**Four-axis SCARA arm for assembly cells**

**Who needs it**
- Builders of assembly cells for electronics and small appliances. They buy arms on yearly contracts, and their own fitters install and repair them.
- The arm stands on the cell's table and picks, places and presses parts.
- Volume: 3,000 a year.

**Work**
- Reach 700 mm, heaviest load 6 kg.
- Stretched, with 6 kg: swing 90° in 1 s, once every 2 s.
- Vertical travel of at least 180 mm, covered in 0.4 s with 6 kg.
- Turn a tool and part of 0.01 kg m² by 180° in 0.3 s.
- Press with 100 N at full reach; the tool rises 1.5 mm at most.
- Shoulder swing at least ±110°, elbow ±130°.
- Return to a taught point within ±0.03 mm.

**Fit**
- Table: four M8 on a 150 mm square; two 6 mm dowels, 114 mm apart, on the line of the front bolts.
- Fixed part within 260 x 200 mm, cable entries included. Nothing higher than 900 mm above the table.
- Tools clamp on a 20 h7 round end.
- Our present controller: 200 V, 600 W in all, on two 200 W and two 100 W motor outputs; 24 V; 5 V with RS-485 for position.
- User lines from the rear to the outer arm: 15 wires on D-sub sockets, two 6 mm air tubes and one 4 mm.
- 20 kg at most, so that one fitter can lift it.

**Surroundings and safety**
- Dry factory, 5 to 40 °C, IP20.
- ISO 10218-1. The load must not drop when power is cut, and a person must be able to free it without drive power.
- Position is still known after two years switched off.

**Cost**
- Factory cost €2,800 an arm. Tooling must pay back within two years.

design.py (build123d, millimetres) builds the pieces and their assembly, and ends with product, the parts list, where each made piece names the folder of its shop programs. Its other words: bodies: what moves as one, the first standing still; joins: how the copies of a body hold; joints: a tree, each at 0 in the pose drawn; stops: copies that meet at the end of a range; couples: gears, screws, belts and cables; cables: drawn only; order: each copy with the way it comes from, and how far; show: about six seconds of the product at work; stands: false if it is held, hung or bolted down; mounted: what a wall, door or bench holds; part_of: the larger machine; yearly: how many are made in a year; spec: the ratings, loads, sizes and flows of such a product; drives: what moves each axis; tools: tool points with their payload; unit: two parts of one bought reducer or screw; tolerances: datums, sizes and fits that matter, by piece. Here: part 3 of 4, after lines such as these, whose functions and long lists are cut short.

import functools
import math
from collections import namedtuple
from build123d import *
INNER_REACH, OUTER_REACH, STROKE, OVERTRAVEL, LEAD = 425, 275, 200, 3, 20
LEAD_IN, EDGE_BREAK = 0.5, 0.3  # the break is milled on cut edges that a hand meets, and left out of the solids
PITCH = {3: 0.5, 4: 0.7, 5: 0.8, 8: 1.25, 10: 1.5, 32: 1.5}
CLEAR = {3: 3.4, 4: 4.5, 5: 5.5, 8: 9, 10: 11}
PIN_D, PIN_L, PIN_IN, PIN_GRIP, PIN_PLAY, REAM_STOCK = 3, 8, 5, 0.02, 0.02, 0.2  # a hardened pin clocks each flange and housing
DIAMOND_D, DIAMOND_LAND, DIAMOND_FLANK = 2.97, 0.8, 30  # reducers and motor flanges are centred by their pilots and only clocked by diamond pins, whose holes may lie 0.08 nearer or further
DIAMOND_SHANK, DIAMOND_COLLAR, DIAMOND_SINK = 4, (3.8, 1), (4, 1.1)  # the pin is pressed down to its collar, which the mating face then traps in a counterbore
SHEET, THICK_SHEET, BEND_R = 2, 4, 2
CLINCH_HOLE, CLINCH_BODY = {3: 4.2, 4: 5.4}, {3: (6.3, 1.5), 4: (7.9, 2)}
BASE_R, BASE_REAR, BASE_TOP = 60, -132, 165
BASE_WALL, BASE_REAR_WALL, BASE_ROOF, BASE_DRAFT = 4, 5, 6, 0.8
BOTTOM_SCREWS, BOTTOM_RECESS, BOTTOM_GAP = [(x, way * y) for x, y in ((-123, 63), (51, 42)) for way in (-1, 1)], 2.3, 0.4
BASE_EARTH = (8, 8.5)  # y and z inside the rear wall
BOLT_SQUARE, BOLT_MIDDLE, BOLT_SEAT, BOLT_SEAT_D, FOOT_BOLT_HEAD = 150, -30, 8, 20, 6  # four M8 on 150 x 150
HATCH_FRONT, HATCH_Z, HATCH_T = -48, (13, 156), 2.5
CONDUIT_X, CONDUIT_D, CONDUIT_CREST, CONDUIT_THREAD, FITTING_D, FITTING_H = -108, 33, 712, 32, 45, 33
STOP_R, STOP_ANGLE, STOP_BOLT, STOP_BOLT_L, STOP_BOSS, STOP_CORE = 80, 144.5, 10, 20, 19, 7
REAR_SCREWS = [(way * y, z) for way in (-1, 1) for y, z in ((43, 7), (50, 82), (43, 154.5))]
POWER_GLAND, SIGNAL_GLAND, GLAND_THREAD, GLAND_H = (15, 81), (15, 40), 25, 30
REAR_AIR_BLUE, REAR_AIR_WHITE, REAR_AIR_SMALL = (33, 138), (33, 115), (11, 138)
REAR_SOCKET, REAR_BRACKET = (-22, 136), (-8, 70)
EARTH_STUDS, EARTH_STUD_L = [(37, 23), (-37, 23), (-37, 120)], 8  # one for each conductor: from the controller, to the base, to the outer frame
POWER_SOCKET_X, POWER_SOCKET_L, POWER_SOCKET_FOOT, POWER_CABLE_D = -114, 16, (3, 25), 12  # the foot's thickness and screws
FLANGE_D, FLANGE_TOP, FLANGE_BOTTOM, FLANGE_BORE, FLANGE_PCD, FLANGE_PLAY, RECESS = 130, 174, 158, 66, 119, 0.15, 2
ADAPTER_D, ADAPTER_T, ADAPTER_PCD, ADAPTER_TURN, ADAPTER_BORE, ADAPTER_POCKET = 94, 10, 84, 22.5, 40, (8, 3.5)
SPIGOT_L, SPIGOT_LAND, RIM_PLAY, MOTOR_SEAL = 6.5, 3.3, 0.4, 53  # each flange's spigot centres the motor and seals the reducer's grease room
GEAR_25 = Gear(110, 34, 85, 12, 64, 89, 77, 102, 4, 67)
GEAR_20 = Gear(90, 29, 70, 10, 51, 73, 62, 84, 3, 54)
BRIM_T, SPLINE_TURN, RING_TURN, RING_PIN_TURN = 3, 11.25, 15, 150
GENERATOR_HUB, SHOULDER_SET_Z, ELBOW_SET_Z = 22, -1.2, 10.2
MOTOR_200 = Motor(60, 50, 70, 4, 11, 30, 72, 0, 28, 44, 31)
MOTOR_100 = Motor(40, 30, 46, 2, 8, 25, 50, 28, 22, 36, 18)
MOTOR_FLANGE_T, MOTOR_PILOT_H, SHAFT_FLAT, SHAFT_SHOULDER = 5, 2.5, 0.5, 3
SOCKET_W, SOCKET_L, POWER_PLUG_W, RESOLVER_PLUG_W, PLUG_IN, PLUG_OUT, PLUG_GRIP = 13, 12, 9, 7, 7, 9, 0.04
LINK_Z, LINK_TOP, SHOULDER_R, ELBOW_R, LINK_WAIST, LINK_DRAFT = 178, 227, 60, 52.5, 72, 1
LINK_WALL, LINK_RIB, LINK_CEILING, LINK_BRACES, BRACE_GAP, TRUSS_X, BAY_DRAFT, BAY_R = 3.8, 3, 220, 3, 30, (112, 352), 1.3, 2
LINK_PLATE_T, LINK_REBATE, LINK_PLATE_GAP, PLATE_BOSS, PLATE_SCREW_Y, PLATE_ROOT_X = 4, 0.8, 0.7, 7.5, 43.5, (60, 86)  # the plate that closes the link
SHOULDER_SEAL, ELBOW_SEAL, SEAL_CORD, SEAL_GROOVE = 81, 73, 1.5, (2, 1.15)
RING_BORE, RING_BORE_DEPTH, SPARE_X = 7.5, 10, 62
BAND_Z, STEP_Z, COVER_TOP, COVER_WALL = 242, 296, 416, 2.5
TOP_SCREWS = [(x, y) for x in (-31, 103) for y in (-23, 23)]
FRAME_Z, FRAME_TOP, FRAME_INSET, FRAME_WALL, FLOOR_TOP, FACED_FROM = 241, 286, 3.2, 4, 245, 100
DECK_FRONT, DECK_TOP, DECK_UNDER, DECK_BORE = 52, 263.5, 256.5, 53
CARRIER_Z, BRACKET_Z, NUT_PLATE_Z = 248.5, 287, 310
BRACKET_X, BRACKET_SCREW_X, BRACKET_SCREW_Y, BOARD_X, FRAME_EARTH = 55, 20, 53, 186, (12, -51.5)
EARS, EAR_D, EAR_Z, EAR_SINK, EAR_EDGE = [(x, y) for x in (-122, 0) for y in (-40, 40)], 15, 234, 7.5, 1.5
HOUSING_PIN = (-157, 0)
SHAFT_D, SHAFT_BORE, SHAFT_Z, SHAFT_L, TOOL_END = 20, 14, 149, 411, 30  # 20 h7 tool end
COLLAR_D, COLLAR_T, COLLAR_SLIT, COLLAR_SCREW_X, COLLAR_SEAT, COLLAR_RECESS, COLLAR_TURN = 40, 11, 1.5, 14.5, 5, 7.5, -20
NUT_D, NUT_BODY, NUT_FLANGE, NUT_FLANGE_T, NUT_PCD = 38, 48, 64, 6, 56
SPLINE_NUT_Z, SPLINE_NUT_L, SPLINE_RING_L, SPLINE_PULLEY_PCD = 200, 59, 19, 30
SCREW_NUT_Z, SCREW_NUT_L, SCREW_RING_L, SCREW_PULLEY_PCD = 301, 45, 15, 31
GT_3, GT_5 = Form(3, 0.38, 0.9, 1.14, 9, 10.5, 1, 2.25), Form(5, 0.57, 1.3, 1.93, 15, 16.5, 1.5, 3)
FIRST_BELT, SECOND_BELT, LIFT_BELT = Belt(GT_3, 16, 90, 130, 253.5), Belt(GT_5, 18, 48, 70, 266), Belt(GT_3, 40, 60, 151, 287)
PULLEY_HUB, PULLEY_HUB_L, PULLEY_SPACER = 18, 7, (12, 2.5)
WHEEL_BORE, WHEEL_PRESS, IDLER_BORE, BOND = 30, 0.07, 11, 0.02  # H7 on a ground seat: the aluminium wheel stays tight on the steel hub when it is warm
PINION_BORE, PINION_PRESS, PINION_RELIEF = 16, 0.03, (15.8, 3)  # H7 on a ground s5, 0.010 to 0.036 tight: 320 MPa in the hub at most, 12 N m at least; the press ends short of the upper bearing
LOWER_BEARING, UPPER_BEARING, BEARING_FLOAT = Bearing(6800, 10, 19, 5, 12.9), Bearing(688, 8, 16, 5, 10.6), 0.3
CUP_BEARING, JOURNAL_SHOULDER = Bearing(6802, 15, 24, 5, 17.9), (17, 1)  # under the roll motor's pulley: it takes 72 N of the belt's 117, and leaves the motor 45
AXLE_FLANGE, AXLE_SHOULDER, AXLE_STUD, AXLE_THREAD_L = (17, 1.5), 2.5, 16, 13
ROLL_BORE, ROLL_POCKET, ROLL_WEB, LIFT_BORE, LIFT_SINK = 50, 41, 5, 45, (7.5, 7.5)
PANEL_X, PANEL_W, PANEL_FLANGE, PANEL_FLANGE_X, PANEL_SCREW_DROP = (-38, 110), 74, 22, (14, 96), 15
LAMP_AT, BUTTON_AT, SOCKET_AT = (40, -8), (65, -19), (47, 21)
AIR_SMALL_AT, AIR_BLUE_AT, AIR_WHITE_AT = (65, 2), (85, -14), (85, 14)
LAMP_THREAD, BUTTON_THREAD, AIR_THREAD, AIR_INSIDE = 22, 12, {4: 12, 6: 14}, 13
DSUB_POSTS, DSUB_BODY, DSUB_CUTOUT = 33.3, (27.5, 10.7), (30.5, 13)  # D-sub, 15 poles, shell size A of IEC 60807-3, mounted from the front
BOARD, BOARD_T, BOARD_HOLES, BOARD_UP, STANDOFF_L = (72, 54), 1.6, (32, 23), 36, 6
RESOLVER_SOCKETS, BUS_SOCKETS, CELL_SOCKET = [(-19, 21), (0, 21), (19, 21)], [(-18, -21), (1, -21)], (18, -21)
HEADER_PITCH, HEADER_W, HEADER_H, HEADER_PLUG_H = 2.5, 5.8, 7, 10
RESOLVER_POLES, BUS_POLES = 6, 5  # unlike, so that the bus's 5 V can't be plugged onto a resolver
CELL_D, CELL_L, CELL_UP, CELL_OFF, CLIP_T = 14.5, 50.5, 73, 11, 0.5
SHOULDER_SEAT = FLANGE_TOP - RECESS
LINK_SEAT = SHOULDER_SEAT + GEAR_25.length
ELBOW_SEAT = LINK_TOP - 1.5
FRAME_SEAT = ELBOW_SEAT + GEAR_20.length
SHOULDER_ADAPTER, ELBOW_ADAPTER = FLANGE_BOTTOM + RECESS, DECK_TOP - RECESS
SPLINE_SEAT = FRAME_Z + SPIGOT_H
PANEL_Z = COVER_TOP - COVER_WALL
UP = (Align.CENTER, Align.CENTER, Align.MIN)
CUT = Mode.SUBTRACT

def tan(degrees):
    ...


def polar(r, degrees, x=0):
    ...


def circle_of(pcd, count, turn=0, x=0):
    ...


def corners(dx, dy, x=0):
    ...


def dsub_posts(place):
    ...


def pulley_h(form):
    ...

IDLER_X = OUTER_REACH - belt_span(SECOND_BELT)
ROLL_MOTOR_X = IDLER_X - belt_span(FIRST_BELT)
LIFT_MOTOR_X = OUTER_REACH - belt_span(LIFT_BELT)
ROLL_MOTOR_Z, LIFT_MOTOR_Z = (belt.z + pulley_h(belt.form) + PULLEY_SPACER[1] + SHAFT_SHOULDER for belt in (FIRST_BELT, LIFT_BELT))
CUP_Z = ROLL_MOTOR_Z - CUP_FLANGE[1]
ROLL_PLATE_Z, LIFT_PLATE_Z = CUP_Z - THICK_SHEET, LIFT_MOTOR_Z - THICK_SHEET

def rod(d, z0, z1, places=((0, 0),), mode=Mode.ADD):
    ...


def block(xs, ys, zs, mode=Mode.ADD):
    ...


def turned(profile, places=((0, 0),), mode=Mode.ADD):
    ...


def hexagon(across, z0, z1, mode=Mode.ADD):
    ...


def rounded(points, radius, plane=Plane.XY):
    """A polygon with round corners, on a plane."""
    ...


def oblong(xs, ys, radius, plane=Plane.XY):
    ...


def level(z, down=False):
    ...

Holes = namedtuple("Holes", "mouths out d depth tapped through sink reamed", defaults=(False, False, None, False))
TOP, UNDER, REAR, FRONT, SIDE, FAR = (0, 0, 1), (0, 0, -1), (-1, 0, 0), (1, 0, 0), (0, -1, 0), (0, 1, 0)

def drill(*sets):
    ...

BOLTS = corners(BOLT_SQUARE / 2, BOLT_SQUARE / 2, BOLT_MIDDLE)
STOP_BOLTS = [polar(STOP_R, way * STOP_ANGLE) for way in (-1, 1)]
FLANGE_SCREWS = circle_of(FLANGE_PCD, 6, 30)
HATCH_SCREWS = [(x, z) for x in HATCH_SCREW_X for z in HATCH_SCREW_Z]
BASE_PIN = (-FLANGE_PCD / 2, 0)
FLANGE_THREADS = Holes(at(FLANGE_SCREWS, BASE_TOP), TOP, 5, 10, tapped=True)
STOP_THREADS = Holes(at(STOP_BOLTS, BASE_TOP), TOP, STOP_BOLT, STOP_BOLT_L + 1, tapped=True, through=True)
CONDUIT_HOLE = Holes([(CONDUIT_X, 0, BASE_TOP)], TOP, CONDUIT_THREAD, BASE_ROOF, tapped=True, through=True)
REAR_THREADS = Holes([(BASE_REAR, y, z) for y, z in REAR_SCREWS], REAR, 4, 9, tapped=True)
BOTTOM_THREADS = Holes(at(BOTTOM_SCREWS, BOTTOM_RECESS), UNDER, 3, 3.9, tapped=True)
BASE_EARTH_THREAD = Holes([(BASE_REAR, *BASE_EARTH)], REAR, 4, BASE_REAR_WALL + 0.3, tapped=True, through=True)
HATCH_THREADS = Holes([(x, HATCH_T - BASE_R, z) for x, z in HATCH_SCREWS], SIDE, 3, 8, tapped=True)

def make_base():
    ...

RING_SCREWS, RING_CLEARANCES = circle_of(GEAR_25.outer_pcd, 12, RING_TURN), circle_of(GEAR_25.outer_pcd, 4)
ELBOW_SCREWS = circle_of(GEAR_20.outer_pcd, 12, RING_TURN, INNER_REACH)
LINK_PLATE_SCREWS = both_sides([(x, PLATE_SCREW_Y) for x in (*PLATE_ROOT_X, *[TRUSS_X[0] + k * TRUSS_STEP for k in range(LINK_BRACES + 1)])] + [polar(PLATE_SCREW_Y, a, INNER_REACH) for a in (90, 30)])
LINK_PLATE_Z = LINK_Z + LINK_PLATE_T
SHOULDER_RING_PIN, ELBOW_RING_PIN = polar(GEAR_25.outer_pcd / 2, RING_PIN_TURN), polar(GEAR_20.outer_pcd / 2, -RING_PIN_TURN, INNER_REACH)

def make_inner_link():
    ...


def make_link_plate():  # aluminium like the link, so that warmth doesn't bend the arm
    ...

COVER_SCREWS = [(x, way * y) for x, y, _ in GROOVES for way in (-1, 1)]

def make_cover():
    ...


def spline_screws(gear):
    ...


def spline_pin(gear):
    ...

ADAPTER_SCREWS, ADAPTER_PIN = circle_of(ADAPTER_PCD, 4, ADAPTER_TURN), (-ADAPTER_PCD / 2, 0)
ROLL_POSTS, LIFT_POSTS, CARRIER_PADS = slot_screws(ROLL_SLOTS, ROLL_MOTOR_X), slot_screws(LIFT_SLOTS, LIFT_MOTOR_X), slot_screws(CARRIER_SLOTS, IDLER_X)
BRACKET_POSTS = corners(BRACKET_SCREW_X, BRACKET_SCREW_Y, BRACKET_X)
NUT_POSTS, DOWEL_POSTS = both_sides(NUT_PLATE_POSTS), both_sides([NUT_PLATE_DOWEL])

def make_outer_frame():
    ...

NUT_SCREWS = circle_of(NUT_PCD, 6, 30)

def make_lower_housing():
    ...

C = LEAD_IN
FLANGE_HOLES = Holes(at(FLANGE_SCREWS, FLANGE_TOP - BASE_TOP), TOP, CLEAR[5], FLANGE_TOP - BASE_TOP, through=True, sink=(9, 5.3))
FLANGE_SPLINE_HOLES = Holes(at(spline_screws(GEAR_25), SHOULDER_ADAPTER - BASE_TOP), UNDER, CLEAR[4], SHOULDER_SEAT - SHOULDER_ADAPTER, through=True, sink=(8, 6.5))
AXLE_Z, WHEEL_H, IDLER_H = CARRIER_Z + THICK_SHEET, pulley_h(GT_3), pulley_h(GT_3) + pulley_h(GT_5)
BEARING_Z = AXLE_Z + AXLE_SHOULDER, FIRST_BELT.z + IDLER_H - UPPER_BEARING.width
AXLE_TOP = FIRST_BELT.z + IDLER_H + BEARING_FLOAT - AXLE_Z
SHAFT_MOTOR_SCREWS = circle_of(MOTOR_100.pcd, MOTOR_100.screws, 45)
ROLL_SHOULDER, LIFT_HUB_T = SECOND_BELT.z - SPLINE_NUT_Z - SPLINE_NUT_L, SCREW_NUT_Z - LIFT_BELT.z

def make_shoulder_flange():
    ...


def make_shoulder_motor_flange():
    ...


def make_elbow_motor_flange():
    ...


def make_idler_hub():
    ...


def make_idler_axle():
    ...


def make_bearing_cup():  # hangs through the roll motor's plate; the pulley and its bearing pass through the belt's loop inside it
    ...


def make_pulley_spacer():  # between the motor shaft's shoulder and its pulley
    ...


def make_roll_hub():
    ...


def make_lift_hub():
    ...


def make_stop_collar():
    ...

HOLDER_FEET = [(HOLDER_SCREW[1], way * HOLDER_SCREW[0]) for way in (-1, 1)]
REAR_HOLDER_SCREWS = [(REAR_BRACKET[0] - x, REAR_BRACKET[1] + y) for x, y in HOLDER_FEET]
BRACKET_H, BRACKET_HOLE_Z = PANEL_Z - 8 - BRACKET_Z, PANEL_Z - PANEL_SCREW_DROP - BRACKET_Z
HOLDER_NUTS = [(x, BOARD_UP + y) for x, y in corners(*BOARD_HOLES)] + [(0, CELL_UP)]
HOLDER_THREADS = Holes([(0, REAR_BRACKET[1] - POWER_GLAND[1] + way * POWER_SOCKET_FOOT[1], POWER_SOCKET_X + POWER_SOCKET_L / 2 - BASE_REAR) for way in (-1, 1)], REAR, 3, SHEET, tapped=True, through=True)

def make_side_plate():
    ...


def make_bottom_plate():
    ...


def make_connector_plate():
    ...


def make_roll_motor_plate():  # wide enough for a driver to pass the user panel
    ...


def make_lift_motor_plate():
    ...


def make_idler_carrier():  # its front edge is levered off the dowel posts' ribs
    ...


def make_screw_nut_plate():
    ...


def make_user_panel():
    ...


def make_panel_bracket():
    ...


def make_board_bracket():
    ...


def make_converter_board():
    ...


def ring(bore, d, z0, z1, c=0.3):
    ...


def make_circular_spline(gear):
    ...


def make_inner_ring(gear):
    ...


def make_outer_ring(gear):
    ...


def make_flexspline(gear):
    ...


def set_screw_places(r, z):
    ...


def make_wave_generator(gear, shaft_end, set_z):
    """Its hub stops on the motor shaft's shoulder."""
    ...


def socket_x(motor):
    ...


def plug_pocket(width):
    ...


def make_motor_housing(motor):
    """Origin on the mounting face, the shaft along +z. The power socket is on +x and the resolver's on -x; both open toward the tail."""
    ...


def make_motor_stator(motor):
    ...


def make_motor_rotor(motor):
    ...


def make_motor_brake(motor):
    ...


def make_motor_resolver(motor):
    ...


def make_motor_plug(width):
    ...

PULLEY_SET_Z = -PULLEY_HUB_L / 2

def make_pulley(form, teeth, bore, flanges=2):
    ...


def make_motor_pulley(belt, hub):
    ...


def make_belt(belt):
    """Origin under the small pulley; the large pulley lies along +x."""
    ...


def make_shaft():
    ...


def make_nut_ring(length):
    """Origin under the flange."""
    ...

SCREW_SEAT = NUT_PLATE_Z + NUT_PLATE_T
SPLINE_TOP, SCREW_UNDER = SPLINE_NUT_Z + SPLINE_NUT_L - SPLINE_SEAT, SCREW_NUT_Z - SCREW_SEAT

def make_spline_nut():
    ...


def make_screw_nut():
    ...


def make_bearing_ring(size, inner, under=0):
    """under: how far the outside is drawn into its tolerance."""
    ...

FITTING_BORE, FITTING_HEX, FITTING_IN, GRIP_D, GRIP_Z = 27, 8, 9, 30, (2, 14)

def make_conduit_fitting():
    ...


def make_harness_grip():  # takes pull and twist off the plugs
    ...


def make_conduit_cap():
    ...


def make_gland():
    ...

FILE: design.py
POWER_WAYS = [(x * SOCKET_W / 2, y * SOCKET_W) for y in (-1, 0, 1) for x in (1, -1)]  # shoulder, elbow, roll and lift motors, lamp, brake button
WAY_WIDTHS = [POWER_PLUG_W] * 4 + [RESOLVER_PLUG_W] * 2


def make_power_socket():  # ends the controller's power cable behind its gland
    (foot, screws), bracket = POWER_SOCKET_FOOT, REAR_BRACKET[0] - POWER_GLAND[0]
    with BuildPart() as socket:
        block((bracket, SOCKET_W), (-1.5 * SOCKET_W, 1.5 * SOCKET_W), (0, POWER_SOCKET_L))
        block((bracket, bracket + foot), (-screws - 4, screws + 4), (0, POWER_SOCKET_L))
        drill(Holes([(bracket + foot, way * screws, POWER_SOCKET_L / 2) for way in (-1, 1)], FRONT, CLEAR[3], foot, through=True))
        rod(POWER_CABLE_D + 0.4, 0, 6, mode=CUT)
        for place, width in zip(POWER_WAYS, WAY_WIDTHS):
            with Locations(Pos(*place, POWER_SOCKET_L) * Rot(180, 0, 0)):
                plug_pocket(width)
    return socket.part


AIR_HEX, AIR_H = {4: 14, 6: 17}, {4: 11, 6: 13}


def make_air_union(tube):
    with BuildPart() as union:
        rod(AIR_THREAD[tube], -AIR_INSIDE, 0)
        hexagon(AIR_HEX[tube], 0, 4)
        ring(0, AIR_THREAD[tube] - 1, 4, AIR_H[tube], C)
        rod(tube - 1, -AIR_INSIDE, AIR_H[tube], mode=CUT)
        rod(tube + 0.2, -AIR_INSIDE, -2, mode=CUT)
        rod(tube + 2, AIR_H[tube] - 4, AIR_H[tube], mode=CUT)
        rod(tube + 3.4, AIR_H[tube] - 4, AIR_H[tube] - 3, mode=CUT)
    return union.part


def make_release_ring(tube):
    with BuildPart() as release:
        ring(tube + 0.1, tube + 3.4, AIR_H[tube] - 4, AIR_H[tube] - 3, 0.1)  # the barb that keeps it in the union
        ring(tube + 0.1, tube + 2, AIR_H[tube] - 4, AIR_H[tube] + 2.5, 0.1)
        ring(tube + 0.1, tube + 6.5, AIR_H[tube] + 2, AIR_H[tube] + 4.3, C)
    return release.part


LAMP_H, LAMP_IN, BUTTON_IN, DSUB_IN, DSUB_FLANGE, DSUB_ROW = 11, 20, 18, 10, 0.8, 8


def back_header(length):
    """Where the keyed header lies in the back of a panel part."""
    return Pos(0, 0, HEADER_H - length) * Rot(180, 0, 0)


def make_lamp_base():
    with BuildPart() as lamp:
        ring(0, 28, 0, LAMP_H, 0.8)
        rod(LAMP_THREAD, -12, 0)
        rod(16, -LAMP_IN, -12)
        with Locations(back_header(LAMP_IN)):
            header_insert(2, HEADER_H, mode=CUT)
    return lamp.part


def make_lamp_dome():
    with BuildPart() as dome:
        with BuildSketch(Plane.XZ):
            with BuildLine():
                Polyline((0, LAMP_H + 14), (0, LAMP_H), (12.5, LAMP_H), (12.5, LAMP_H + 1.5))
                RadiusArc((12.5, LAMP_H + 1.5), (0, LAMP_H + 14), -12.5)
            make_face()
        revolve(axis=Axis.Z)
    return dome.part


def make_button_body():
    with BuildPart() as body:
        ring(0, 14, 0, 4, C)
        rod(BUTTON_THREAD, -12, 0)
        rod(10, -BUTTON_IN, -12)
        with Locations(back_header(BUTTON_IN)):
            header_insert(2, HEADER_H, mode=CUT)
    return body.part


def make_button_cap():
    with BuildPart() as cap:
        ring(0, 11, 4, 8.5, 0.8)
    return cap.part


def make_user_socket():
    with BuildPart() as socket:
        extrude(oblong((-19.6, 19.6), (-6.2, 6.2), 1.5), DSUB_FLANGE)
        extrude(rounded([(-11.7, -3.9), (11.7, -3.9), (13, 3.9), (-13, 3.9)], 2, level(DSUB_FLANGE)), 6)
        extrude(oblong(*[(-size / 2, size / 2) for size in DSUB_BODY], 2), -DSUB_IN)
        rod(3.2, 0, DSUB_FLANGE, dsub_posts((0, 0)), CUT)
        rod(1.2, 3, 7, [((k - 7) * 1.37, 1.4 * (-1) ** k) for k in range(15)], CUT)
        with Locations(back_header(DSUB_IN)):
            header_insert(DSUB_ROW, HEADER_H, mode=CUT)
    return socket.part


def header_length(poles):
    return (poles - 1) * HEADER_PITCH + 4.9


def header_insert(poles, top, grip=0, mode=Mode.ADD):
    half, side = (header_length(poles) + grip) / 2 - 0.8, (HEADER_W + grip) / 2 - 0.8
    block((-half, half), (-side, side), (1.5, top), mode)
    block((-0.7, 0.7), (-HEADER_W / 2, 0), (3, top), mode)  # key


def make_board_socket(poles):
    with BuildPart() as socket:
        Box(header_length(poles), HEADER_W, HEADER_H, align=UP)
        header_insert(poles, HEADER_H, mode=CUT)
    return socket.part


def make_board_plug(poles):
    with BuildPart() as plug:
        header_insert(poles, HEADER_PLUG_H, PLUG_GRIP)
    return plug.part


def make_cell():
    with BuildPart() as cell:
        with Locations(Location((0, 0, CELL_OFF), (0, 90, 0))):
            Cylinder(CELL_D / 2, CELL_L)
    return cell.part


def make_cell_clip():
    with BuildPart() as clip:
        with BuildSketch(Plane.YZ):
            with Locations((0, CELL_OFF)):
                Circle(CELL_D / 2 + CLIP_T)
            Rectangle(8, CELL_OFF, align=(Align.CENTER, Align.MIN))
            with Locations((0, CELL_OFF)):
                Circle(CELL_D / 2, mode=CUT)
            with Locations((0, CLIP_T)):
                Rectangle(8 - 2 * CLIP_T, CELL_OFF, align=(Align.CENTER, Align.MIN), mode=CUT)
            with Locations((0, CELL_OFF + 2.5)):
                Rectangle(20, 10, align=(Align.CENTER, Align.MIN), mode=CUT)
        extrude(amount=8, both=True)
        rod(3.2, 0, CLIP_T, mode=CUT)
    return clip.part


TAG_T, TAG_L = 0.8, 15


def make_earth_tag():
    with BuildPart() as tag:
        rod(8, 0, TAG_T)
        block((0, 8), (-2, 2), (0, TAG_T))
        block((7, TAG_L), (-2, 2), (0, 4))
        rod(4.3, 0, TAG_T, mode=CUT)
    return tag.part


# ---------------------------------------------------------------- Standard fasteners
CAP_HEAD, CAP_KEY, WASHER = {3: 5.5, 4: 7, 5: 8.5, 8: 13, 10: 16}, {3: 2.5, 4: 3, 5: 4, 10: 8}, {3: (6, 0.5), 4: (9, 0.8), 8: (16, 1.6)}
TOOTHED_WASHER = (8, 0.5)  # M4, pressed flat


def shank(size, top, length):
    c = 0.12 * min(size, 5)
    return [(size / 2, top), (size / 2, top + c - length), (size / 2 - c, top - length), (0, top - length)]


@functools.cache
def make_cap_screw(size, length, washer=False):
    """ISO 4762; with a captive washer, the origin is under the washer."""
    r, (d, t) = CAP_HEAD[size] / 2, WASHER[size] if washer else (0, 0)
    under = [(d / 2, t), (d / 2, 0), (size / 2, 0)] + shank(size, t, length)[1:] if washer else shank(size, 0, length)
    with BuildPart() as screw:
        turned([(0, t + size), (0.9 * r, t + size), (r, t + 0.9 * size), (r, t), *under])
        hexagon(CAP_KEY[size], t + 0.45 * size, t + size, CUT)
    return screw.part


@functools.cache
def make_pan_screw(size, length):
    r, h = {3: (2.8, 2.4), 4: (4, 3.1)}[size]
    with BuildPart() as screw:
        turned([(0, h), (0.55 * r, h), (0.87 * r, 0.75 * h), (r, 0.42 * h), (r, 0), *shank(size, 0, length)])
        block((-r / 2, r / 2), (-0.4, 0.4), (0.4 * h, h), CUT)
        block((-0.4, 0.4), (-r / 2, r / 2), (0.4 * h, h), CUT)
    return screw.part


def make_earth_screw(length):
    """An M4 pan head screw with a captive toothed washer; the origin is under the washer."""
    d, t = TOOTHED_WASHER
    with BuildPart() as screw:
        with Locations((0, 0, t)):
            add(make_pan_screw(4, length))
        rod(d, 0, t)
    return screw.part


def make_earth_nut():
    d, t = TOOTHED_WASHER
    with BuildPart() as nut:
        rod(d, 0, t)
        hexagon(7, t, t + 3.2)
        rod(4, 0, t + 3.2, mode=CUT)
    return nut.part


def make_earth_stud():  # its ribs bite into the sheet, and its plain head takes no tool
    with BuildPart() as stud:
        turned([(0, 0.5), (2.9, 0.5), (2.9, 0), *shank(4, 0, EARTH_STUD_L)])
    return stud.part


@functools.cache
def make_countersunk_screw(size, length):
    r = 1.12 * size
    with BuildPart() as screw:
        turned([(0, 0), (r, 0), (size / 2, size / 2 - r), *shank(size, 0, length)[1:]])
        hexagon(size / 2 + 0.5, -0.4 * size, 0, CUT)
    return screw.part


def make_dowel():
    """ISO 8734; the chamfered end, which is pressed in first, lies on z = 0."""
    with BuildPart() as pin:
        with Locations((0, 0, C)):
            Cylinder(PIN_D / 2, PIN_L - C, align=UP)
        fillet(pin.edges().sort_by(Axis.Z)[-1], 0.08 * PIN_D)  # the end that is struck
        Cone(PIN_D / 2 - C * tan(15), PIN_D / 2, C, align=UP)
    return pin.part

def make_diamond_pin():
    """A shank under z = 0, a collar, and a relieved head whose two lands face +y and -y."""
    r, (collar, root), top = DIAMOND_D / 2, DIAMOND_COLLAR, PIN_L - DIAMOND_SHANK
    waist = DIAMOND_LAND / 2 + math.sqrt(r ** 2 - (DIAMOND_LAND / 2) ** 2) * tan(DIAMOND_FLANK)
    with BuildPart() as pin:
        turned([(0, root), (r, root), (r, top - 2 * C), (r - 2 * C * tan(15), top), (0, top)])
        with BuildSketch(level(root)):
            Polygon((waist, 0), (0, waist / tan(DIAMOND_FLANK)), (-waist, 0), (0, -waist / tan(DIAMOND_FLANK)), align=None)
        extrude(amount=top - root, mode=Mode.INTERSECT)
        turned([(0, -DIAMOND_SHANK), (PIN_D / 2 - C * tan(15), -DIAMOND_SHANK), (PIN_D / 2, C - DIAMOND_SHANK), (PIN_D / 2, 0), (collar / 2, 0), (collar / 2, root), (0, root)])
    return pin.part


@functools.cache
def make_set_screw(size, length):
    with BuildPart() as screw:
        turned([(0, 0), *shank(size, 0, length)])
        hexagon(size / 2, -0.39 * length, 0, CUT)
    return screw.part


@functools.cache
def make_nut(size, across, height):
    with BuildPart() as nut:
        hexagon(across, 0, height)
        rod(size, 0, height, mode=CUT)
    return nut.part


def make_axle_nut():
    with BuildPart() as nut:
        hexagon(13, 0, 6.8)
        turned([(0, 6.8), (6.1, 6.8), (5.2, 9.2), (0, 9.2)])  # the nylon ring's collar
        rod(8, 0, 9.2, mode=CUT)
    return nut.part


@functools.cache
def make_clinch_nut(size):
    d, height = CLINCH_BODY[size]
    with BuildPart() as nut:
        rod(d, 0, height)
        rod(CLINCH_HOLE[size], -0.9, 0)
        rod(size, -1, height, mode=CUT)
    return nut.part


def make_foot_bolt():
    d, t = WASHER[8]
    with BuildPart() as bolt:
        rod(8, -BOLT_SEAT, 0)
        ring(0, d, 0, t)
        ring(0, CAP_HEAD[8], t, t + FOOT_BOLT_HEAD, LEAD_IN)
        hexagon(5, t + 1.2, t + FOOT_BOLT_HEAD, CUT)
    return bolt.part


def make_standoff(length, stud):
    with BuildPart() as standoff:
        hexagon(5.5, 0, length)
        rod(3, -stud, 0)
        rod(3, 0.8, length, mode=CUT)
    return standoff.part


@functools.cache
def make_o_ring(bore, cord):
    with BuildPart() as seal:
        Torus((bore + cord) / 2, cord / 2)
    return seal.part


# ---------------------------------------------------------------- Where the units stand
FLIP = Rot(180, 0, 0)
ELBOW, NOSE = Pos(INNER_REACH, 0, 0), Pos(INNER_REACH + OUTER_REACH, 0, 0)
SHOULDER_GEAR, ELBOW_GEAR = Pos(0, 0, SHOULDER_SEAT), ELBOW * Pos(0, 0, FRAME_SEAT) * FLIP
SHOULDER_MOUNT, ELBOW_MOUNT = Pos(0, 0, SHOULDER_ADAPTER) * FLIP, ELBOW * Pos(0, 0, ELBOW_ADAPTER)
SPIGOT_SEAL = Pos(0, 0, -SPIGOT_LAND - SEAL_GROOVE[0] / 2)
SHOULDER_MOTOR, ELBOW_MOTOR = Pos(0, 0, SHOULDER_ADAPTER - ADAPTER_T) * Rot(0, 0, 90), ELBOW * Pos(0, 0, ELBOW_ADAPTER + ADAPTER_T) * Rot(0, 0, 180) * FLIP
SHOULDER_CAM, ELBOW_CAM = SHOULDER_GEAR * Rot(0, 0, 90), ELBOW_GEAR * Rot(0, 0, 180)
SHOULDER_FLUSH = SHOULDER_ADAPTER - ADAPTER_T + MOTOR_200.shaft_l - SHOULDER_SEAT
ELBOW_FLUSH = FRAME_SEAT - ELBOW_ADAPTER - ADAPTER_T + MOTOR_200.shaft_l
ROLL_PLATE, LIFT_PLATE = ELBOW * Pos(ROLL_MOTOR_X, 0, ROLL_PLATE_Z), ELBOW * Pos(LIFT_MOTOR_X, 0, LIFT_PLATE_Z)
ROLL_FACE, LIFT_FACE, CUP = ELBOW * Pos(ROLL_MOTOR_X, 0, ROLL_MOTOR_Z), ELBOW * Pos(LIFT_MOTOR_X, 0, LIFT_MOTOR_Z), ELBOW * Pos(ROLL_MOTOR_X, 0, CUP_Z)
ROLL_MOTOR, LIFT_MOTOR = (face * Rot(0, 0, -90) * FLIP for face in (ROLL_FACE, LIFT_FACE))
ROLL_DRIVER, LIFT_DRIVER = ELBOW * Pos(ROLL_MOTOR_X, 0, FIRST_BELT.z) * Rot(0, 0, 180), ELBOW * Pos(LIFT_MOTOR_X, 0, LIFT_BELT.z) * Rot(0, 0, 180)
CUP_RINGS, JOURNAL_D = ROLL_DRIVER * Pos(0, 0, -JOURNAL_SHOULDER[1] - CUP_BEARING.width), CUP_BEARING.bore - BOND  # the bond cures with the motor screwed down, in line
IDLER = ELBOW * Pos(IDLER_X, 0, 0)
LOWER_RINGS, UPPER_RINGS = (IDLER * Pos(0, 0, z) for z in BEARING_Z)
SPLINE_UNIT, SCREW_UNIT = NOSE * Pos(0, 0, SPLINE_SEAT), NOSE * Pos(0, 0, SCREW_SEAT)
ROLL_HUB, LIFT_HUB = SPLINE_UNIT * Pos(0, 0, SPLINE_TOP), SCREW_UNIT * Pos(0, 0, SCREW_UNDER) * FLIP
COLLARS = [NOSE * Pos(0, 0, SHAFT_Z + z) * Rot(0, 0, COLLAR_TURN) for z in (TOOL_END, SHAFT_L - COLLAR_T)]
PANEL = ELBOW * Pos(0, 0, PANEL_Z)
BRACKETS = [ELBOW * Pos(BRACKET_X, 0, BRACKET_Z) * Rot(0, 0, turn) * Pos(0, PANEL_W / 2, 0) for turn in (0, 180)]
FLANGE_NUTS = [p * Location(Plane((way * BRACKET_SCREW_X, -SHEET, BRACKET_HOLE_Z), z_dir=SIDE)) for p in BRACKETS for way in (-1, 1)]
HOLDER = Location(Plane((BASE_REAR, *REAR_BRACKET), x_dir=(0, -1, 0), z_dir=(1, 0, 0)))
BOARDS = [HOLDER * Location(Plane.YZ) * Pos(0, BOARD_UP, SHEET + STANDOFF_L), ELBOW * Pos(BOARD_X, 0, SCREW_SEAT + STANDOFF_L) * Rot(0, 0, 90)]
CLIP = HOLDER * Location(Plane.YZ) * Pos(0, CELL_UP, SHEET)
POWER_SOCKET = Location(Plane.YZ.offset(POWER_SOCKET_X)) * Pos(*POWER_GLAND)
LINK_PLATE = Pos(0, 0, LINK_PLATE_Z) * FLIP
SIDE_PLATE = Location(Plane((0, HATCH_T - BASE_R, 0), x_dir=(1, 0, 0), z_dir=SIDE))
BOTTOM_PLATE = Pos(0, 0, BOTTOM_RECESS) * FLIP
FITTINGS = [Pos(CONDUIT_X, 0, BASE_TOP), PANEL]
MOTORS = [(SHOULDER_MOTOR, MOTOR_200), (ELBOW_MOTOR, MOTOR_200), (ROLL_MOTOR, MOTOR_100), (LIFT_MOTOR, MOTOR_100)]
POWER_PLUGS, RESOLVER_PLUGS = ([place * Pos(way * socket_x(motor), 0, -motor.stator_l) for place, motor in MOTORS] for way in (1, -1))
BEHIND = Pos(0, 0, -SHEET) * FLIP


def on_rear(place):
    return Location(Plane((BASE_REAR - SHEET, *place), x_dir=(0, 1, 0), z_dir=REAR))


def on_panel(place):
    return PANEL * Pos(*place)


def on_board(k, place):
    return BOARDS[k] * Pos(*place, BOARD_T)


def spots(frame, places, z=0, down=False):
    return [frame * Pos(x, y, z) * (FLIP if down else Location()) for x, y in places]


AIR_LARGE = [on_rear(REAR_AIR_BLUE), on_panel(AIR_BLUE_AT), on_rear(REAR_AIR_WHITE), on_panel(AIR_WHITE_AT)]
AIR_SMALL, USER_SOCKETS = [on_rear(REAR_AIR_SMALL), on_panel(AIR_SMALL_AT)], [on_rear(REAR_SOCKET), on_panel(SOCKET_AT)]
BOARD_PLUGS = [on_board(0, RESOLVER_SOCKETS[2])] + [on_board(1, p) for p in RESOLVER_SOCKETS]
BUS_PLUGS = [on_board(0, p) for p in BUS_SOCKETS] + [on_board(1, BUS_SOCKETS[0])]
WAY_PLUGS = spots(POWER_SOCKET, POWER_WAYS, POWER_SOCKET_L, True)
USER_PLUGS, PANEL_PLUGS = [p * back_header(DSUB_IN) for p in USER_SOCKETS], [on_panel(LAMP_AT) * back_header(LAMP_IN), on_panel(BUTTON_AT) * back_header(BUTTON_IN)]
EARTH_TAGS = [on_rear(EARTH_STUDS[0]) * BEHIND * Rot(0, 0, 90), ELBOW * Pos(*FRAME_EARTH, DECK_TOP) * Rot(0, 0, 180),
              Location(Plane.YZ.offset(BASE_REAR + BASE_REAR_WALL + (BASE_EARTH[1] + 2) * tan(BASE_DRAFT))) * Pos(*BASE_EARTH),
              on_rear(EARTH_STUDS[1]) * BEHIND * Rot(0, 0, 90), on_rear(EARTH_STUDS[2]) * BEHIND * Rot(0, 0, -90)]
DOWELS = [Pos(*BASE_PIN, BASE_TOP), *spots(ELBOW, DOWEL_POSTS, NUT_PLATE_Z), NOSE * Pos(*HOUSING_PIN, FRAME_Z)]
DOWEL_HOSTS = ["Base-1", *["Outer frame-1"] * 2, "Lower housing-1"]
DIAMOND_PINS = [SHOULDER_GEAR * Pos(*spline_pin(GEAR_25)), Location((*SHOULDER_RING_PIN, LINK_SEAT), RING_PIN_TURN) * FLIP,  # pressed in with the lands square to the radius
                Location((*ELBOW_RING_PIN, ELBOW_SEAT), -RING_PIN_TURN), ELBOW_GEAR * Pos(*spline_pin(GEAR_20)), SHOULDER_MOUNT * Pos(*ADAPTER_PIN), ELBOW_MOUNT * Pos(*ADAPTER_PIN)]
DIAMOND_HOSTS = ["Shoulder flange-1", *["Inner link-1"] * 2, "Outer frame-1", "Shoulder flange-1", "Outer frame-1"]
WORLD = Location()

if __name__ == "__main__":
    cap, pan, nut, grub, seal = make_cap_screw, make_pan_screw, make_nut, make_set_screw, make_o_ring
    collar, bracket, board, spacer, dowel = make_stop_collar(), make_panel_bracket(), make_converter_board(), make_pulley_spacer(), make_dowel()
    large = [make(MOTOR_200) for make in (make_motor_housing, make_motor_stator, make_motor_rotor, make_motor_resolver)]
    small = [make(MOTOR_100) for make in (make_motor_housing, make_motor_stator, make_motor_rotor, make_motor_resolver, make_motor_brake)]
    fitting, fitting_cap, grip, gland, user_socket, tag = make_conduit_fitting(), make_conduit_cap(), make_harness_grip(), make_gland(), make_user_socket(), make_earth_tag()
    union_6, union_4, release_6, release_4 = make_air_union(6), make_air_union(4), make_release_ring(6), make_release_ring(4)
    socket_6, socket_2, plug_6, standoff, socket_post = make_board_socket(RESOLVER_POLES), make_board_socket(2), make_board_plug(RESOLVER_POLES), make_standoff(STANDOFF_L, 6), make_standoff(5, 6)
    bus_socket, bus_plug, diamond_pin = make_board_socket(BUS_POLES), make_board_plug(BUS_POLES), make_diamond_pin()
    plug_2, plug_16, sunk, foot_bolt = make_board_plug(2), make_board_plug(DSUB_ROW), make_countersunk_screw, make_foot_bolt()
    assembly = Compound(children=[
        WORLD * make_base(),  # Base-1
        *[p * foot_bolt for p in spots(WORLD, BOLTS, BOLT_SEAT)],  # Foot bolt
        *[p * Pos(0, 0, -PIN_IN) * dowel for p in DOWELS],  # Dowel
        *[p * Pos(0, 0, -DIAMOND_SINK[1]) * diamond_pin for p in DIAMOND_PINS],  # Diamond pin
        *[p * cap(STOP_BOLT, STOP_BOLT_L) for p in spots(WORLD, STOP_BOLTS, BASE_TOP) + spots(WORLD, [(STOP_R, 0)], LINK_Z, True)],  # Stop bolt
        Pos(0, 0, BASE_TOP) * make_shoulder_flange(),  # Shoulder flange-1
        *[p * cap(5, 12) for p in spots(WORLD, FLANGE_SCREWS, FLANGE_TOP - FLANGE_HOLES.sink[1])],  # Flange screw
        SHOULDER_GEAR * make_circular_spline(GEAR_25),  # Shoulder circular spline-1
        SHOULDER_GEAR * make_inner_ring(GEAR_25),  # Shoulder inner ring-1
        SHOULDER_GEAR * make_outer_ring(GEAR_25),  # Shoulder outer ring-1
        SHOULDER_GEAR * make_flexspline(GEAR_25),  # Shoulder flexspline-1
        SHOULDER_CAM * make_wave_generator(GEAR_25, SHOULDER_FLUSH, SHOULDER_SET_Z),  # Shoulder wave generator-1
        *[SHOULDER_GEAR * Pos(0, 0, z) * seal(GEAR_25.seal, 1) for z in (0.375, GEAR_25.spline_h - 0.375)],  # Shoulder spline O-ring
        Pos(0, 0, LINK_SEAT + SEAL_GROOVE[1] / 2) * seal(SHOULDER_SEAL, SEAL_CORD),  # Shoulder link O-ring-1
        *[p * cap(4, 25) for p in spots(WORLD, spline_screws(GEAR_25), SHOULDER_ADAPTER + FLANGE_SPLINE_HOLES.sink[1], True)],  # Shoulder spline screw
        *[p * cap(4, 22) for p in spots(WORLD, RING_SCREWS, LINK_TOP - RING_BORE_DEPTH)],  # Shoulder ring screw
        SHOULDER_MOUNT * make_shoulder_motor_flange(),  # Shoulder motor flange-1
        ELBOW_MOUNT * make_elbow_motor_flange(),  # Elbow motor flange-1
        SHOULDER_MOUNT * SPIGOT_SEAL * seal(FLANGE_BORE - 2 * SEAL_CORD, SEAL_CORD),  # Shoulder spigot O-ring-1
        ELBOW_MOUNT * SPIGOT_SEAL * seal(DECK_BORE - 2 * SEAL_CORD, SEAL_CORD),  # Elbow spigot O-ring-1
        *[p * Pos(0, 0, ADAPTER_T - SEAL_GROOVE[1] / 2) * seal(MOTOR_SEAL, SEAL_CORD) for p in (SHOULDER_MOUNT, ELBOW_MOUNT)],  # Motor O-ring
        *[p * cap(4, 18, True) for mount in (SHOULDER_MOUNT, ELBOW_MOUNT) for p in spots(mount, ADAPTER_SCREWS, ADAPTER_T)],  # Motor flange screw
        *[p * large[0] for p in (SHOULDER_MOTOR, ELBOW_MOTOR)],  # Arm motor housing
        *[p * large[1] for p in (SHOULDER_MOTOR, ELBOW_MOTOR)],  # Arm motor stator
        *[p * large[2] for p in (SHOULDER_MOTOR, ELBOW_MOTOR)],  # Arm motor rotor
        *[p * large[3] for p in (SHOULDER_MOTOR, ELBOW_MOTOR)],  # Arm motor resolver
        *[p * cap(4, 12, True) for motor in (SHOULDER_MOTOR, ELBOW_MOTOR) for p in spots(motor, circle_of(MOTOR_200.pcd, 4, 45), -MOTOR_FLANGE_T, True)],  # Arm motor screw
        *[cam * p * grub(4, 6) for cam, z in ((SHOULDER_CAM, SHOULDER_SET_Z), (ELBOW_CAM, ELBOW_SET_Z)) for p in set_screw_places(MOTOR_200.shaft / 2 - SHAFT_FLAT + 6, z)],  # Generator set screw
        WORLD * make_inner_link(),  # Inner link-1
        LINK_PLATE * make_link_plate(),  # Link plate-1
        *[p * sunk(4, 12) for p in spots(LINK_PLATE, LINK_PLATE_SCREWS, LINK_PLATE_T - 0.04)],  # Link plate screw
        ELBOW_GEAR * make_circular_spline(GEAR_20),  # Elbow circular spline-1
        ELBOW_GEAR * make_inner_ring(GEAR_20),  # Elbow inner ring-1
        ELBOW_GEAR * make_outer_ring(GEAR_20),  # Elbow outer ring-1
        ELBOW_GEAR * make_flexspline(GEAR_20),  # Elbow flexspline-1
        ELBOW_CAM * make_wave_generator(GEAR_20, ELBOW_FLUSH, ELBOW_SET_Z),  # Elbow wave generator-1
        *[ELBOW_GEAR * Pos(0, 0, z) * seal(GEAR_20.seal, 1) for z in (0.375, GEAR_20.spline_h - 0.375)],  # Elbow spline O-ring
        ELBOW * Pos(0, 0, ELBOW_SEAT - SEAL_GROOVE[1] / 2) * seal(ELBOW_SEAL, SEAL_CORD),  # Elbow link O-ring-1
        *[p * cap(3, 18, True) for p in spots(WORLD, ELBOW_SCREWS, LINK_CEILING, True)],  # Elbow ring screw
        *[p * cap(3, 28) for p in spots(ELBOW, spline_screws(GEAR_20), ELBOW_ADAPTER)],  # Elbow spline screw
        ELBOW * make_outer_frame(),  # Outer frame-1
        NOSE * make_lower_housing(),  # Lower housing-1
        *[p * cap(4, 14) for p in spots(NOSE, EARS, EAR_Z, True)],  # Housing screw
        SPLINE_UNIT * make_nut_ring(SPLINE_RING_L),  # Spline nut ring-1
        SPLINE_UNIT * make_spline_nut(),  # Spline nut-1
        SCREW_UNIT * make_nut_ring(SCREW_RING_L),  # Screw nut ring-1
        SCREW_UNIT * make_screw_nut(),  # Screw nut-1
        *[p * cap(4, 14) for unit in (SPLINE_UNIT, SCREW_UNIT) for p in spots(unit, NUT_SCREWS, NUT_FLANGE_T)],  # Nut ring screw
        ELBOW * Pos(0, 0, NUT_PLATE_Z) * make_screw_nut_plate(),  # Screw nut plate-1
        *[p * cap(4, 16) for p in spots(ELBOW, NUT_POSTS, SCREW_SEAT)],  # Nut plate screw
        ROLL_HUB * make_roll_hub(),  # Roll hub-1
        LIFT_HUB * make_lift_hub(),  # Lift hub-1
        NOSE * Pos(0, 0, SECOND_BELT.z) * make_pulley(GT_5, SECOND_BELT.large, ROLL_BORE),  # Roll pulley-1
        NOSE * Pos(0, 0, LIFT_BELT.z) * make_pulley(GT_3, LIFT_BELT.large, LIFT_BORE),  # Lift pulley-1
        *[p * cap(4, 12) for p in spots(ROLL_HUB, circle_of(SPLINE_PULLEY_PCD, 4, 45), ROLL_WEB) + spots(LIFT_HUB, circle_of(SCREW_PULLEY_PCD, 4, 45), LIFT_HUB_T - LIFT_SINK[1])],  # Pulley screw
        NOSE * Pos(0, 0, SHAFT_Z) * make_shaft(),  # Shaft-1
        *[p * collar for p in COLLARS],  # Stop collar
        *[p * Location(Plane((COLLAR_SCREW_X, -COLLAR_SEAT, COLLAR_T / 2), z_dir=SIDE)) * cap(4, 16) for p in COLLARS],  # Collar screw
        *[p * Location(Plane((0, -SHAFT_D / 2 - 8, COLLAR_T / 2), z_dir=SIDE)) * grub(4, 8) for p in COLLARS],  # Collar set screw
        IDLER * Pos(0, 0, CARRIER_Z) * make_idler_carrier(),  # Idler carrier-1
        IDLER * Pos(0, 0, AXLE_Z) * make_idler_axle(),  # Idler axle-1
        IDLER * Pos(0, 0, CARRIER_Z) * FLIP * make_axle_nut(),  # Axle nut-1
        LOWER_RINGS * make_bearing_ring(LOWER_BEARING, True),  # Lower bearing inner ring-1
        LOWER_RINGS * make_bearing_ring(LOWER_BEARING, False),  # Lower bearing outer ring-1
        UPPER_RINGS * make_bearing_ring(UPPER_BEARING, True),  # Upper bearing inner ring-1
        UPPER_RINGS * make_bearing_ring(UPPER_BEARING, False, BOND / 2),  # Upper bearing outer ring-1
        IDLER * Pos(0, 0, FIRST_BELT.z) * make_idler_hub(),  # Idler hub-1
        IDLER * Pos(0, 0, FIRST_BELT.z) * make_pulley(GT_3, FIRST_BELT.large, WHEEL_BORE, 1),  # Idler wheel-1
        IDLER * Pos(0, 0, SECOND_BELT.z) * make_pulley(GT_5, SECOND_BELT.small, PINION_BORE + BOND / 2, 1),  # Idler pinion-1
        IDLER * Pos(0, 0, AXLE_Z + AXLE_TOP) * cap(4, 8, True),  # Axle screw-1
        *[p * cap(4, 12, True) for places, z in ((CARRIER_PADS, CARRIER_Z), (ROLL_POSTS, ROLL_PLATE_Z), (LIFT_POSTS, LIFT_PLATE_Z)) for p in spots(ELBOW, places, z + THICK_SHEET)],  # Tension screw
        ROLL_PLATE * make_roll_motor_plate(),  # Roll motor plate-1
        LIFT_PLATE * make_lift_motor_plate(),  # Lift motor plate-1
        *[p * small[0] for p in (ROLL_MOTOR, LIFT_MOTOR)],  # Shaft motor housing
        *[p * small[1] for p in (ROLL_MOTOR, LIFT_MOTOR)],  # Shaft motor stator
        *[p * small[2] for p in (ROLL_MOTOR, LIFT_MOTOR)],  # Shaft motor rotor
        *[p * small[3] for p in (ROLL_MOTOR, LIFT_MOTOR)],  # Shaft motor resolver
        *[p * small[4] for p in (ROLL_MOTOR, LIFT_MOTOR)],  # Shaft motor brake
        *[p * cap(4, 10, True) for p in spots(LIFT_FACE, SHAFT_MOTOR_SCREWS, MOTOR_FLANGE_T)],  # Shaft motor screw
        *[p * cap(4, 12, True) for p in spots(ROLL_FACE, SHAFT_MOTOR_SCREWS, MOTOR_FLANGE_T)],  # Cup screw
        CUP * make_bearing_cup(),  # Bearing cup-1
        CUP_RINGS * make_bearing_ring(CUP_BEARING, True),  # Cup bearing inner ring-1
        CUP_RINGS * make_bearing_ring(CUP_BEARING, False),  # Cup bearing outer ring-1
        *[p * Pos(0, 0, pulley_h(GT_3)) * spacer for p in (ROLL_DRIVER, LIFT_DRIVER)],  # Pulley spacer
        ROLL_DRIVER * make_motor_pulley(FIRST_BELT, JOURNAL_D),  # Roll motor pulley-1
        LIFT_DRIVER * make_motor_pulley(LIFT_BELT, PULLEY_HUB),  # Lift motor pulley-1
        *[ROLL_DRIVER * p * grub(3, 3) for p in set_screw_places(MOTOR_100.shaft / 2 - SHAFT_FLAT + 3, PULLEY_SET_Z)],  # Journal set screw
        *[LIFT_DRIVER * p * grub(3, 5) for p in set_screw_places(MOTOR_100.shaft / 2 - SHAFT_FLAT + 5, PULLEY_SET_Z)],  # Pulley set screw
        ELBOW * Pos(ROLL_MOTOR_X, 0, FIRST_BELT.z) * make_belt(FIRST_BELT),  # First roll belt-1
        IDLER * Pos(0, 0, SECOND_BELT.z) * make_belt(SECOND_BELT),  # Second roll belt-1
        ELBOW * Pos(LIFT_MOTOR_X, 0, LIFT_BELT.z) * make_belt(LIFT_BELT),  # Lift belt-1
        *[p * make_motor_plug(POWER_PLUG_W) for p in POWER_PLUGS + WAY_PLUGS[:4]],  # Motor plug
        *[p * make_motor_plug(RESOLVER_PLUG_W) for p in RESOLVER_PLUGS],  # Resolver plug
        *[p * make_motor_plug(RESOLVER_PLUG_W) for p in WAY_PLUGS[4:]],  # Signal plug
        POWER_SOCKET * make_power_socket(),  # Power socket-1
        *[HOLDER * Location(Plane(p, z_dir=REAR)) * Pos(0, 0, POWER_SOCKET_FOOT[0]) * pan(3, 6) for p in HOLDER_THREADS.mouths],  # Power socket screw
        HOLDER * make_board_bracket(),  # Board bracket-1
        *[p * make_clinch_nut(3) for p in spots(HOLDER * Location(Plane.YZ), HOLDER_NUTS, 0, True)],  # Bracket clinch nut
        *[p * standoff for b in BOARDS for p in spots(b, corners(*BOARD_HOLES), -STANDOFF_L)],  # Board standoff
        *[p * board for p in BOARDS],  # Converter board
        *[p * pan(3, 6) for b in BOARDS for p in spots(b, corners(*BOARD_HOLES), BOARD_T)],  # Board screw
        *[on_board(k, p) * socket_6 for k in (0, 1) for p in RESOLVER_SOCKETS],  # Board socket
        *[on_board(k, p) * bus_socket for k in (0, 1) for p in BUS_SOCKETS],  # Bus socket
        *[on_board(k, CELL_SOCKET) * socket_2 for k in (0, 1)],  # Cell socket
        *[p * plug_6 for p in BOARD_PLUGS],  # Board plug
        *[p * bus_plug for p in BUS_PLUGS],  # Bus plug
        on_board(0, CELL_SOCKET) * plug_2,  # Cell plug-1
        CLIP * make_cell_clip(),  # Cell clip-1
        CLIP * Pos(0, 0, CLIP_T) * pan(3, 5),  # Clip screw-1
        CLIP * make_cell(),  # Lithium cell-1
        Location(Plane.YZ.offset(BASE_REAR - SHEET)) * make_connector_plate(),  # Connector plate-1
        *[on_rear(p) * pan(4, 8) for p in REAR_SCREWS + REAR_HOLDER_SCREWS],  # Rear screw
        *[p * nut(4, 7, 3.2) for p in spots(HOLDER, HOLDER_FEET, SHEET)],  # Rear nut
        *[on_rear(p) * make_earth_stud() for p in EARTH_STUDS],  # Earth stud
        *[on_rear(p) * BEHIND * Pos(0, 0, TAG_T) * make_earth_nut() for p in EARTH_STUDS],  # Earth nut
        *[p * tag for p in EARTH_TAGS],  # Earth tag
        EARTH_TAGS[1] * Pos(0, 0, TAG_T) * make_earth_screw(8),  # Earth screw-1

        EARTH_TAGS[2] * Pos(0, 0, TAG_T) * make_earth_screw(6),  # Base earth screw-1
        *[on_rear(p) * gland for p in (POWER_GLAND, SIGNAL_GLAND)],  # Cable gland
        *[on_rear(p) * BEHIND * nut(GLAND_THREAD, 32, 6) for p in (POWER_GLAND, SIGNAL_GLAND)],  # Gland nut
        SIDE_PLATE * make_side_plate(),  # Side plate-1
        *[p * sunk(3, 8) for p in spots(SIDE_PLATE, HATCH_SCREWS, HATCH_T - 0.04)],  # Side plate screw
        BOTTOM_PLATE * make_bottom_plate(),  # Bottom plate-1
        *[p * sunk(3, 5) for p in spots(BOTTOM_PLATE, BOTTOM_SCREWS, SHEET - 0.04)],  # Bottom plate screw
        *[p * bracket for p in BRACKETS],  # Panel bracket
        *[p * cap(4, 10) for p in spots(ELBOW, BRACKET_POSTS, BRACKET_Z + SHEET)],  # Bracket screw
        PANEL * make_user_panel(),  # User panel-1
        *[p * make_clinch_nut(4) for p in spots(PANEL, TOP_SCREWS, -SHEET, True) + FLANGE_NUTS],  # Panel clinch nut
        *[p * Location(Plane((way * BRACKET_SCREW_X, SHEET, BRACKET_HOLE_Z), z_dir=(0, 1, 0))) * pan(4, 6) for p in BRACKETS for way in (-1, 1)],  # Panel screw
        *[p * fitting for p in FITTINGS],  # Conduit fitting
        *[p * fitting_cap for p in FITTINGS],  # Conduit cap
        *[p * grip for p in (FITTINGS[0] * Pos(0, 0, GRIP_Z[0]), FITTINGS[1] * Pos(0, 0, GRIP_Z[1]) * Rot(0, 180, 0))],  # Harness grip
        PANEL * BEHIND * nut(CONDUIT_THREAD, 36, 4),  # Conduit nut-1
        *[p * union_6 for p in AIR_LARGE],  # Large air union
        *[p * release_6 for p in AIR_LARGE[:2]],  # Blue release ring
        *[p * release_6 for p in AIR_LARGE[2:]],  # White release ring
        *[p * BEHIND * nut(AIR_THREAD[6], AIR_HEX[6], 4) for p in AIR_LARGE],  # Large union nut
        *[p * union_4 for p in AIR_SMALL],  # Small air union
        *[p * release_4 for p in AIR_SMALL],  # Small release ring
        *[p * BEHIND * nut(AIR_THREAD[4], 15, 2.5) for p in AIR_SMALL + [on_panel(BUTTON_AT)]],  # Small panel nut
        *[p * user_socket for p in USER_SOCKETS],  # User socket
        *[p * socket_post for s in USER_SOCKETS for p in spots(s, dsub_posts((0, 0)), DSUB_FLANGE)],  # Socket post
        *[p * Rot(0, 0, 30) * nut(3, 5.5, 2.4) for s in USER_SOCKETS for p in spots(s, dsub_posts((0, 0)), -SHEET, True)],  # Socket nut
        *[p * plug_16 for p in USER_PLUGS],  # User plug
        on_panel(LAMP_AT) * make_lamp_base(),  # Lamp base-1
        on_panel(LAMP_AT) * make_lamp_dome(),  # Lamp dome-1
        on_panel(LAMP_AT) * BEHIND * nut(LAMP_THREAD, 26, 2.5),  # Lamp nut-1
        on_panel(BUTTON_AT) * make_button_body(),  # Brake button-1
        on_panel(BUTTON_AT) * make_button_cap(),  # Brake button cap-1
        *[p * plug_2 for p in PANEL_PLUGS],  # Panel plug
        ELBOW * make_cover(),  # Cover-1
        *[p * pan(4, 10) for p in spots(ELBOW, COVER_SCREWS, STEP_Z)],  # Cover screw
        *[p * pan(4, 8) for p in spots(ELBOW, TOP_SCREWS, COVER_TOP)],  # Top screw
    ])


# ---------------------------------------------------------------- The product
def each(name, *numbers):
    """each("Pin", 4) names Pin-1 to Pin-4, and each("Pin", 5, 8) Pin-5 to Pin-8."""
    first, last = numbers if len(numbers) == 2 else (1, numbers[0])
    return [f"{name}-{k}" for k in range(first, last + 1)]


def thread(d, pitch, start, end, male=False):
    return {"male": male, "d": d, "pitch": pitch, "from": list(start), "to": list(end)}


def threads_at(d, places, z0, z1):
    return [thread(d, PITCH[d], (x, y, z0), (x, y, z1)) for x, y in places]


def threads_of(*sets):
    return [thread(h.d, PITCH[h.d], m, Vector(m) - Vector(h.out) * h.depth) for h in sets if h.tapped for m in h.mouths]


def set_threads(d, bore, hub, z):
    return [thread(d, PITCH[d], (*polar(hub / 2, a), z), (*polar(bore / 2, a), z)) for a in (0, 90)]


def made(material, finish, threads=()):
    return {"material": material, "finish": finish, **({"threads": list(threads)} if threads else {})}


def bought(name, material, finish, grams, threads=()):
    return {"bought": name, "grams": grams, **made(material, finish, threads)}


def standard(name, finish="blackened steel"):
    return {"bought": name, "finish": finish}


def locked(name, finish="blackened steel"):
    return standard(f"{name} with locking patch", finish)


def with_washer(size, length):
    grip = length - WASHER[size][1]
    return bought(f"socket cap screw M{size} x {length} with captive washer and locking patch", "alloy steel", "blackened steel", round(make_cap_screw(size, length, True).volume * 0.00785, 1), [thread(size, PITCH[size], (0, 0, 0), (0, 0, -grip), True)])


def earth_screw(length):
    return bought(f"pan head earth screw M4 x {length} with captive toothed lock washer", "steel", "zinc steel", round(make_earth_screw(length).volume * 0.00785, 1), stud(4, PITCH[4], length - TOOTHED_WASHER[1]))


def lock_nut(d, pitch, across, height, grams, material="brass", finish="nickel"):
    return bought(f"hex lock nut M{d}x{pitch}, {across} across flats, {height} high", material, finish, grams, [thread(d, pitch, (0, 0, 0), (0, 0, height))])


def stud(d, pitch, length):
    return [thread(d, pitch, (0, 0, 0), (0, 0, -length), True)]


def reducer(joint, gear, set_z, name, grams):
    z = gear.length - BRIM_T
    return {
        f"{joint} circular spline": bought(name, "alloy steel", "blackened steel", grams[0]),
        f"{joint} inner ring": bought(name, "bearing steel", "bright steel", grams[1], threads_at(gear.screw, spline_screws(gear), gear.spline_h, gear.spline_h + 13)),
        f"{joint} outer ring": bought(name, "bearing steel", "grey steel", grams[2], threads_at(gear.screw, circle_of(gear.outer_pcd, 12, RING_TURN), z, z - 12)),
        f"{joint} flexspline": bought(name, "alloy steel", "blackened steel", grams[3]),
        f"{joint} wave generator": bought(name, "bearing steel", "bright steel", grams[4], set_threads(4, MOTOR_200.shaft, GENERATOR_HUB, set_z)),
    }


def servo(kind, name, grams):
    parts = [("housing", "aluminium", "black paint"), ("stator", "electrical steel", "copper"), ("rotor", "steel", "bright steel"), ("resolver", "PBT", "dark grey plastic"), ("brake", "steel", "zinc steel")]
    return {f"{kind} motor {part}": bought(name, material, finish, g) for (part, material, finish), g in zip(parts, grams)}


def timing_belt(belt, grams):
    pitch = belt.form.pitch
    return bought(f"glass-corded timing belt GT3 {belt.teeth * pitch}-{pitch}MGT-{belt.form.width}, {belt.teeth} teeth", "rubber", "black rubber", grams)


def timing_pulley(form, teeth, bore, grams, flanges="two flanges", hub=None, steel=False):
    name = f"timing pulley {form.pitch}MGT, {teeth} teeth, {form.width} mm belt, {flanges}, bore {bore} H7" + f", hub {hub}" * bool(hub)
    return bought(name, *(("steel", "blackened steel") if steel else ("aluminium", "anodised aluminium")), grams, set_threads(3, bore, hub, PULLEY_SET_Z) if hub else ())


WHITE, CASTING = "#e3e3e7 paint", "aluminium A380"
SCREW_SET, SPLINE_SET = f"ball screw spline 20 x 20, hollow shaft {SHAFT_L} long, with rotary screw nut", "rotary ball spline nut 20, in its own support bearing"
UNION_6, UNION_4 = (f"bulkhead push-in union for {tube} mm tube, M{AIR_THREAD[tube]} x 1, 10 bar" for tube in (6, 4))
LAMP, BUTTON, CONDUIT_END = "dome signal lamp 22 mm, LED, 24 V DC 0.5 W, amber", "push button 12 mm, momentary, 24 V 2 A", "swivel conduit fitting M32 x 1.5 for 33 mm corrugated conduit, with split strain relief insert"
MADE = {
    "Base": made(CASTING, WHITE, threads_of(FLANGE_THREADS, STOP_THREADS, CONDUIT_HOLE, REAR_THREADS, HATCH_THREADS, BOTTOM_THREADS, BASE_EARTH_THREAD)),
    "Inner link": made(CASTING, WHITE), "Outer frame": made(CASTING, "aluminium"), "Lower housing": made(CASTING, "#d2d2d6 paint"),
    "Cover": made("ABS V0", "#e6e6ea plastic"),
    "Shoulder flange": made("steel C45", "nickel"), **{name: made("aluminium 6061-T6", "aluminium") for name in ("Shoulder motor flange", "Elbow motor flange", "Screw nut plate", "Roll hub", "Lift hub")},
    "Link plate": made("aluminium 5052-H32", WHITE), "Idler hub": made("steel C45", "blackened steel"),
    "Idler axle": made("steel C45", "blackened steel", [thread(8, PITCH[8], (0, 0, -AXLE_STUD), (0, 0, AXLE_THREAD_L - AXLE_STUD), True)]),
    "Pulley spacer": made("free-cutting steel 11SMnPb30", "blackened steel"), "Stop collar": made("steel C45", "nickel"),
    "Side plate": made("steel DC01", WHITE), "Bottom plate": made("steel DC01", "zinc steel"), "Connector plate": made("steel DC01", WHITE), "User panel": made("steel DC01", "#2a2a2c paint"),
    "Panel bracket": made("steel DC01", "zinc steel"), "Board bracket": made("steel DC01", "zinc steel"),
    **{name: made("mild steel S235", "zinc steel") for name in ("Roll motor plate", "Lift motor plate", "Idler carrier")},
    "Converter board": made("FR4", "green"), "Bearing cup": made("aluminium 6061-T6", "aluminium"),
}
